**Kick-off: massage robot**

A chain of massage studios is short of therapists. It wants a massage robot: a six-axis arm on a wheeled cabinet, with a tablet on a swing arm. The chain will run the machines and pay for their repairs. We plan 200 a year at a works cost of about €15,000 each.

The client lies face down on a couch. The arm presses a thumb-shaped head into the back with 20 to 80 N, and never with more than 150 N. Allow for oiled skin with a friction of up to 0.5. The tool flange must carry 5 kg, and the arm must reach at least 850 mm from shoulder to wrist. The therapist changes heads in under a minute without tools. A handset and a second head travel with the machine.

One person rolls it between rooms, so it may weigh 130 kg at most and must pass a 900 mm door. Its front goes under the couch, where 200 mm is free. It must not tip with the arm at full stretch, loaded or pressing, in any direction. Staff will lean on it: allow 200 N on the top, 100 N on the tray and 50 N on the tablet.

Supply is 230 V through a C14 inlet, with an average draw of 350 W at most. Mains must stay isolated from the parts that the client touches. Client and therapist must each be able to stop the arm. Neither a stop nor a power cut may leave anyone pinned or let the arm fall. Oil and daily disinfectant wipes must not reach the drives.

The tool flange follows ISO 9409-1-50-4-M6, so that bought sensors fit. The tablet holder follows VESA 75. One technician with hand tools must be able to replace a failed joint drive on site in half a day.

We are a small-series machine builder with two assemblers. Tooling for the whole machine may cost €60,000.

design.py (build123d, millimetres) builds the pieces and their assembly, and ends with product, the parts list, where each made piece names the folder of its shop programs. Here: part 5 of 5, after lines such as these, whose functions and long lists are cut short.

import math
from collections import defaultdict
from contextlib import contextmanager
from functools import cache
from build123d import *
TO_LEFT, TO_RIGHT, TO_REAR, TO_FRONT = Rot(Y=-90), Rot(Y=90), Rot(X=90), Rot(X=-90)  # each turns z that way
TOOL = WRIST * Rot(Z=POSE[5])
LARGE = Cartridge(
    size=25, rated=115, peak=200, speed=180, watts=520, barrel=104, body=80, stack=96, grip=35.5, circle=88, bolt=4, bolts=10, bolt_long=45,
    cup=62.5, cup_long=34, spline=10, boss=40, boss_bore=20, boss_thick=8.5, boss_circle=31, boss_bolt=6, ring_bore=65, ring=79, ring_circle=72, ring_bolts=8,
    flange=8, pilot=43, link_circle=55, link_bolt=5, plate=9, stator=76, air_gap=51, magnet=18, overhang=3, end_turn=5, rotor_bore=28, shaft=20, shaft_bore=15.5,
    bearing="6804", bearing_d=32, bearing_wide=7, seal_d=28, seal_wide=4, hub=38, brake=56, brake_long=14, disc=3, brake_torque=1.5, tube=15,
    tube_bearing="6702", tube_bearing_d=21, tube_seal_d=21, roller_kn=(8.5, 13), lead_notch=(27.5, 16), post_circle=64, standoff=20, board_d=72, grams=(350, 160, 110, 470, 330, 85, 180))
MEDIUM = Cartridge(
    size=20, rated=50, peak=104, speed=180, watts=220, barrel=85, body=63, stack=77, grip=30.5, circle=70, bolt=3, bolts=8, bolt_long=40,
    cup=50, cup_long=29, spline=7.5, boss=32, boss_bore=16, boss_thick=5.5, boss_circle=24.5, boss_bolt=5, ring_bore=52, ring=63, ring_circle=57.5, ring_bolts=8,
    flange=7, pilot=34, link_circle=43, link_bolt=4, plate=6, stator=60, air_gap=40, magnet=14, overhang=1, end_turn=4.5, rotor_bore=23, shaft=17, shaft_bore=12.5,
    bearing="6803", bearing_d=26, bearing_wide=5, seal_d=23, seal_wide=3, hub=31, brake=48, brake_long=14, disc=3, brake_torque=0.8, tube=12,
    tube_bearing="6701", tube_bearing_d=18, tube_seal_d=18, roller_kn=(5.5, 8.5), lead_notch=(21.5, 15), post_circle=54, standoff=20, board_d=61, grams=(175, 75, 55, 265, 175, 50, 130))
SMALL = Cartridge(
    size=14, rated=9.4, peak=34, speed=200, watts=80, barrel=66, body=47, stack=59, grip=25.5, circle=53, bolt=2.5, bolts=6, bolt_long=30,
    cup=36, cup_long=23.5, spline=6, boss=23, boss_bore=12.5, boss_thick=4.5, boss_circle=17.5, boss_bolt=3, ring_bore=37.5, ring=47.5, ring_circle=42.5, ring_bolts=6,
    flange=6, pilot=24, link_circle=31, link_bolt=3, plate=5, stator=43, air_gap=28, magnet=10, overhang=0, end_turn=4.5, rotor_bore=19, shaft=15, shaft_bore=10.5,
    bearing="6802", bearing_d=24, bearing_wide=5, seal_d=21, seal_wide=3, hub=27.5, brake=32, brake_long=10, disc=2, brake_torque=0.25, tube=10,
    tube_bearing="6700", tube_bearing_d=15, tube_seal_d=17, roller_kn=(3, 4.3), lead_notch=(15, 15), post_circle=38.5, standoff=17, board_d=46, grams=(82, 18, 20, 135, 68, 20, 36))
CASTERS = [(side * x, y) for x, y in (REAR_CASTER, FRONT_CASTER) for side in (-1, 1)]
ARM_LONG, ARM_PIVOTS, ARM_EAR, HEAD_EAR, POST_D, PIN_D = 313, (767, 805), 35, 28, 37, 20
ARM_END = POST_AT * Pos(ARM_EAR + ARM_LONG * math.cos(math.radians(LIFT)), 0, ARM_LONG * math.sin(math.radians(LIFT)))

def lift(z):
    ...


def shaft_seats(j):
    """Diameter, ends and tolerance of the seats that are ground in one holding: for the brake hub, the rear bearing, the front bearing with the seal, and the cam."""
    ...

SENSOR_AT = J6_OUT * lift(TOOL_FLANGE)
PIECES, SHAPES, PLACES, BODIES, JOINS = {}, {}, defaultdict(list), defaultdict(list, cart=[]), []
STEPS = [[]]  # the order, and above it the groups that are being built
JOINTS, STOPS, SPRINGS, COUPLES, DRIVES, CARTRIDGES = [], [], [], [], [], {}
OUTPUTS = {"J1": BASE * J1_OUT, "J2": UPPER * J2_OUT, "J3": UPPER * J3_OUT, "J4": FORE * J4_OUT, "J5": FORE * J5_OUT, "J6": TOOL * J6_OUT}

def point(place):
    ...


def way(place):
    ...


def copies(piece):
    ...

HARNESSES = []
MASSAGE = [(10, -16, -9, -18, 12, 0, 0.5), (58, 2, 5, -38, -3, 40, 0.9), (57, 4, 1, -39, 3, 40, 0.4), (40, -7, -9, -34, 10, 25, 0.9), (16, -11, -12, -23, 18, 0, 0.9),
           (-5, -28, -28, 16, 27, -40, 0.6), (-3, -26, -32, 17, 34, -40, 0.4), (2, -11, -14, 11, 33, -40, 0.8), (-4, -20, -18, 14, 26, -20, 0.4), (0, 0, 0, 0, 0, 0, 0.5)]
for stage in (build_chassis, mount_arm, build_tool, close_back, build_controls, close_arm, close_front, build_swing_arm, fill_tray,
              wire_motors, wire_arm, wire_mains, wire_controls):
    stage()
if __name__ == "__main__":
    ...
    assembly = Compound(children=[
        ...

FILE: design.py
        *copies("Bearing 6804 inner"),  # Bearing 6804 inner
        *copies("Bearing 6804 outer"),  # Bearing 6804 outer
        *copies("Wave washer 25"),  # Wave washer 25
        *copies("Shaft seal 25"),  # Shaft seal 25
        *copies("Brake 25"),  # Brake 25
        *copies("Brake disc 25"),  # Brake disc 25
        *copies("Motor encoder disc 25"),  # Motor encoder disc 25
        *copies("Output encoder ring 25"),  # Output encoder ring 25
        *copies("Bearing 6702 inner"),  # Bearing 6702 inner
        *copies("Bearing 6702 outer"),  # Bearing 6702 outer
        *copies("Tube seal 25"),  # Tube seal 25
        *copies("Seam seal 25"),  # Seam seal 25
        *copies("Standoff 20"),  # Standoff 20
        *copies("Dowel 3x8"),  # Dowel 3x8
        *copies("Cap screw M3x35"),  # Cap screw M3x35
        *copies("Cap screw M4x10"),  # Cap screw M4x10
        *copies("Cap screw M6x20"),  # Cap screw M6x20
        *copies("Dowel 3x6"),  # Dowel 3x6
        *copies("Set screw M2x6"),  # Set screw M2x6
        *copies("Cap screw M2.5x6"),  # Cap screw M2.5x6
        *copies("Cap screw M4x45"),  # Cap screw M4x45
        *copies("Cap screw M5x16"),  # Cap screw M5x16
        *copies("Upper arm"),  # Upper arm
        *copies("Elbow housing"),  # Elbow housing
        *copies("Motor housing 20"),  # Motor housing 20
        *copies("Bearing shield 20"),  # Bearing shield 20
        *copies("Rotor shaft 20"),  # Rotor shaft 20
        *copies("Output flange 20"),  # Output flange 20
        *copies("Cable tube 20"),  # Cable tube 20
        *copies("Brake hub 20"),  # Brake hub 20
        *copies("Drive board 20"),  # Drive board 20
        *copies("Wire guide 20"),  # Wire guide 20
        *copies("Stator 20"),  # Stator 20
        *copies("Rotor 20"),  # Rotor 20
        *copies("Wave generator 20"),  # Wave generator 20
        *copies("Flexspline 20"),  # Flexspline 20
        *copies("Circular spline 20"),  # Circular spline 20
        *copies("Output bearing outer 20"),  # Output bearing outer 20
        *copies("Output bearing inner 20"),  # Output bearing inner 20
        *copies("Bearing 6803 inner"),  # Bearing 6803 inner
        *copies("Bearing 6803 outer"),  # Bearing 6803 outer
        *copies("Wave washer 20"),  # Wave washer 20
        *copies("Shaft seal 20"),  # Shaft seal 20
        *copies("Brake 20"),  # Brake 20
        *copies("Brake disc 20"),  # Brake disc 20
        *copies("Motor encoder disc 20"),  # Motor encoder disc 20
        *copies("Output encoder ring 20"),  # Output encoder ring 20
        *copies("Bearing 6701 inner"),  # Bearing 6701 inner
        *copies("Bearing 6701 outer"),  # Bearing 6701 outer
        *copies("Tube seal 20"),  # Tube seal 20
        *copies("Seam seal 20"),  # Seam seal 20
        *copies("Cap screw M3x30"),  # Cap screw M3x30
        *copies("Cap screw M3x8"),  # Cap screw M3x8
        *copies("Cap screw M3x40"),  # Cap screw M3x40
        *copies("Cap screw M4x12"),  # Cap screw M4x12
        *copies("Elbow ring"),  # Elbow ring
        *copies("Forearm hub"),  # Forearm hub
        *copies("Forearm"),  # Forearm
        *copies("Countersunk screw M4x12"),  # Countersunk screw M4x12
        *copies("Forearm band"),  # Forearm band
        *copies("Wrist housing"),  # Wrist housing
        *copies("Wrist ring"),  # Wrist ring
        *copies("Motor housing 14"),  # Motor housing 14
        *copies("Bearing shield 14"),  # Bearing shield 14
        *copies("Rotor shaft 14"),  # Rotor shaft 14
        *copies("Output flange 14"),  # Output flange 14
        *copies("Cable tube 14"),  # Cable tube 14
        *copies("Brake hub 14"),  # Brake hub 14
        *copies("Drive board 14"),  # Drive board 14
        *copies("Wire guide 14"),  # Wire guide 14
        *copies("Stator 14"),  # Stator 14
        *copies("Rotor 14"),  # Rotor 14
        *copies("Wave generator 14"),  # Wave generator 14
        *copies("Flexspline 14"),  # Flexspline 14
        *copies("Circular spline 14"),  # Circular spline 14
        *copies("Output bearing outer 14"),  # Output bearing outer 14
        *copies("Output bearing inner 14"),  # Output bearing inner 14
        *copies("Bearing 6802 inner"),  # Bearing 6802 inner
        *copies("Bearing 6802 outer"),  # Bearing 6802 outer
        *copies("Wave washer 14"),  # Wave washer 14
        *copies("Shaft seal 14"),  # Shaft seal 14
        *copies("Brake 14"),  # Brake 14
        *copies("Brake disc 14"),  # Brake disc 14
        *copies("Motor encoder disc 14"),  # Motor encoder disc 14
        *copies("Output encoder ring 14"),  # Output encoder ring 14
        *copies("Bearing 6700 inner"),  # Bearing 6700 inner
        *copies("Bearing 6700 outer"),  # Bearing 6700 outer
        *copies("Tube seal 14"),  # Tube seal 14
        *copies("Seam seal 14"),  # Seam seal 14
        *copies("Standoff 17"),  # Standoff 17
        *copies("Cap screw M2.5x25"),  # Cap screw M2.5x25
        *copies("Cap screw M2.5x8"),  # Cap screw M2.5x8
        *copies("Cap screw M3x14"),  # Cap screw M3x14
        *copies("Cap screw M2.5x30"),  # Cap screw M2.5x30
        *copies("Cap screw M3x10"),  # Cap screw M3x10
        *copies("Tool flange"),  # Tool flange
        *copies("Flange band"),  # Flange band
        *copies("Cap screw M8x25"),  # Cap screw M8x25
        *copies("Serrated washer M5"),  # Serrated washer M5
        *copies("Earth nut"),  # Earth nut
        *copies("Foot collar"),  # Foot collar
        *copies("Foot seal"),  # Foot seal
        *copies("Countersunk screw M4x16"),  # Countersunk screw M4x16
        *copies("Dowel 6x10"),  # Dowel 6x10
        *copies("Lead anchor"),  # Lead anchor
        *copies("Force sensor"),  # Force sensor
        *copies("Cap screw M6x16"),  # Cap screw M6x16
        *copies("Coupling"),  # Coupling
        *copies("Dowel 4x12"),  # Dowel 4x12
        *copies("Thumb core"),  # Thumb core
        *copies("Thumb skin"),  # Thumb skin
        *copies("Tool plate"),  # Tool plate
        *copies("Latch block"),  # Latch block
        *copies("Latch plunger"),  # Latch plunger
        *copies("Latch spring"),  # Latch spring
        *copies("Latch clip"),  # Latch clip
        *copies("Cap screw M2.5x10"),  # Cap screw M2.5x10
        *copies("Rear shell"),  # Rear shell
        *copies("Rear lower block"),  # Rear lower block
        *copies("Rear upper block"),  # Rear upper block
        *copies("Left lower seam rail"),  # Left lower seam rail
        *copies("Left upper seam rail"),  # Left upper seam rail
        *copies("Right lower seam rail"),  # Right lower seam rail
        *copies("Right upper seam rail"),  # Right upper seam rail
        *copies("Power button"),  # Power button
        *copies("Power button nut"),  # Power button nut
        *copies("Tray floor"),  # Tray floor
        *copies("Tray"),  # Tray
        *copies("Equipment panel"),  # Equipment panel
        *copies("Clinch nut M4"),  # Clinch nut M4
        *copies("Panel stud"),  # Panel stud
        *copies("DIN rail"),  # DIN rail
        *copies("Button screw M4x6"),  # Button screw M4x6
        *copies("Inrush limiter"),  # Inrush limiter
        *copies("Distribution block"),  # Distribution block
        *copies("Router"),  # Router
        *copies("Contactor"),  # Contactor
        *copies("Drive supply"),  # Drive supply
        *copies("Control supply"),  # Control supply
        *copies("Safety relay"),  # Safety relay
        *copies("Arm controller"),  # Arm controller
        *copies("Computer"),  # Computer
        *copies("End clamp"),  # End clamp
        *copies("Battery buffer"),  # Battery buffer
        *copies("Shoulder top cap"),  # Shoulder top cap
        *copies("Shoulder cap gasket"),  # Shoulder cap gasket
        *copies("Shoulder side cap"),  # Shoulder side cap
        *copies("Shoulder side gasket"),  # Shoulder side gasket
        *copies("Elbow top cap"),  # Elbow top cap
        *copies("Elbow cap gasket"),  # Elbow cap gasket
        *copies("Elbow side cap"),  # Elbow side cap
        *copies("Elbow side gasket"),  # Elbow side gasket
        *copies("Upper arm lower cap"),  # Upper arm lower cap
        *copies("Upper arm lower cap gasket"),  # Upper arm lower cap gasket
        *copies("Cap screw M3x20"),  # Cap screw M3x20
        *copies("Upper arm upper cap"),  # Upper arm upper cap
        *copies("Upper arm upper cap gasket"),  # Upper arm upper cap gasket
        *copies("Forearm cap"),  # Forearm cap
        *copies("Forearm cap gasket"),  # Forearm cap gasket
        *copies("Wrist lid"),  # Wrist lid
        *copies("Lid gasket"),  # Lid gasket
        *copies("Insert M2.5"),  # Insert M2.5
        *copies("Grommet"),  # Grommet
        *copies("Camera bracket"),  # Camera bracket
        *copies("Depth camera"),  # Depth camera
        *copies("Camera cover"),  # Camera cover
        *copies("Camera end plate"),  # Camera end plate
        *copies("Front shell"),  # Front shell
        *copies("Front lower block"),  # Front lower block
        *copies("Front upper block"),  # Front upper block
        *copies("Emergency stop button"),  # Emergency stop button
        *copies("Stop button nut"),  # Stop button nut
        *copies("Brake release button"),  # Brake release button
        *copies("Patient socket"),  # Patient socket
        *copies("Patient socket nut"),  # Patient socket nut
        *copies("Holster"),  # Holster
        *copies("Button screw M4x10"),  # Button screw M4x10
        *copies("Patient stop switch"),  # Patient stop switch
        *copies("Swing bracket"),  # Swing bracket
        *copies("Washer M6"),  # Washer M6
        *copies("Button screw M6x16"),  # Button screw M6x16
        *copies("Pivot collar"),  # Pivot collar
        *copies("Swing post"),  # Swing post
        *copies("Swing upper link"),  # Swing upper link
        *copies("Swing lower link"),  # Swing lower link
        *copies("Swing head"),  # Swing head
        *copies("Swing knuckle"),  # Swing knuckle
        *copies("Swing plate"),  # Swing plate
        *copies("Button screw M5x8"),  # Button screw M5x8
        *copies("Set screw M8x8"),  # Set screw M8x8
        *copies("Cradle"),  # Cradle
        *copies("Tablet"),  # Tablet
        *copies("Tablet screen"),  # Tablet screen
        *copies("Handset top"),  # Handset top
        *copies("Handset board"),  # Handset board
        *copies("Key switch"),  # Key switch
        *copies("Key stem"),  # Key stem
        *copies("Handset key"),  # Handset key
        *copies("Handset base"),  # Handset base
        *copies("Tapping screw 2.9x13"),  # Tapping screw 2.9x13
        *copies("Spare head body"),  # Spare head body
        *copies("Head knob"),  # Head knob
    ])
    product = {
        "name": "Massage robot: six-axis arm on a wheeled cabinet",
        "yearly": 200,
        "pieces": PIECES,
        "bodies": BODIES,
        "joins": JOINS,
        "joints": sorted(JOINTS, key=lambda joint: joint["name"] if joint["name"].startswith("J") else "~"),
        "stops": STOPS,
        "springs": SPRINGS,
        "couples": COUPLES,
        "loops": [{"between": ["swing lower link", "swing head"], "at": point(ARM_END * lift(ARM_PIVOTS[0])), "axis": way(ARM_END * TO_REAR)}],
        # Rated torques are the motors' through the gears at 70 %; at the worst pose with the full payload J3 and J5 run up to a tenth over them.
        # The controller limits how long; then it lifts the head and closes the brakes.
        "drives": sorted(DRIVES, key=lambda drive: drive["joint"]),
        "tools": [{"on": "Tool flange-1", "at": point(TOOL * SENSOR_AT), "payload_kg": 5}],
        "rolls": {"along": [0, 1, 0], "wheels": [[f"wheel {k}", f"Caster wheel-{k}"] for k in range(1, len(CASTERS) + 1)]},
        # Rails: 230 V from the inlet's 6.3 A fuses through inrush limiter and isolating transformer to the drive supply; 48 V 20 A from it, held up by the battery buffer,
        # through two contactors and the controller's 15 A fuse to J1 and J2, on through 10 A to J3 and J4, 6 A to J5 and J6, and 0.5 A to the force sensor and to each brake;
        # 24 V 3.2 A from the buffer through the control supply to safety relay, controller, computer, router and fans; 12 V from the computer over the video line to the camera.
        # Each motor and brake is driven, and each encoder read, by the board behind it; the power and bus harnesses run from board to board.
        # Either stop button, or the switch in the patient's hand, opens two channels of the safety relay. The controller has 0.5 s to lift the head; then both contactors drop,
        # and all brakes close. At 120 N the arm retreats. At 140 N, if force sensor and motor currents disagree, or if the bus falls silent, the controller's
        # safety processor opens the relay's fourth input, which has no delay. The relay resets only with both mirror contacts closed, at a press of the power button.
        # If the mains fails, the arm lifts and parks on the buffer. With all else dead, the release button frees J3's brake from the battery, and the forearm is lifted by hand.
        "harnesses": HARNESSES,
        "order": STEPS[0],
        "tolerances": {f"Rotor shaft {j.size}": {"features": [{"at": [-d / 2, 0, (z0 + z1) / 2], "size": band, "ra": 0.4} for d, z0, z1, band in shaft_seats(j)]}
                       for j in (LARGE, MEDIUM, SMALL)},
        "show": [{"move": {"tablet tilt": -21}, "seconds": 0.4}, *({"move": dict(zip(OUTPUTS, angles)), "seconds": seconds} for *angles, seconds in MASSAGE),
                 {"move": {"tablet tilt": 0}, "seconds": 0.4}],
        # The head presses with 20 to 80 N, and never with more than 150 N.
        "carries": [{"on": ["Thumb core-1"], "newtons": 150, "way": [0, 0, 1]}],
        "spec": {"grams": 110000, "volts": 230, "watts": 350, "mates": [["Cradle-1", "VESA 75"], ["Tool flange-1", "PCD 50"]]},
    }
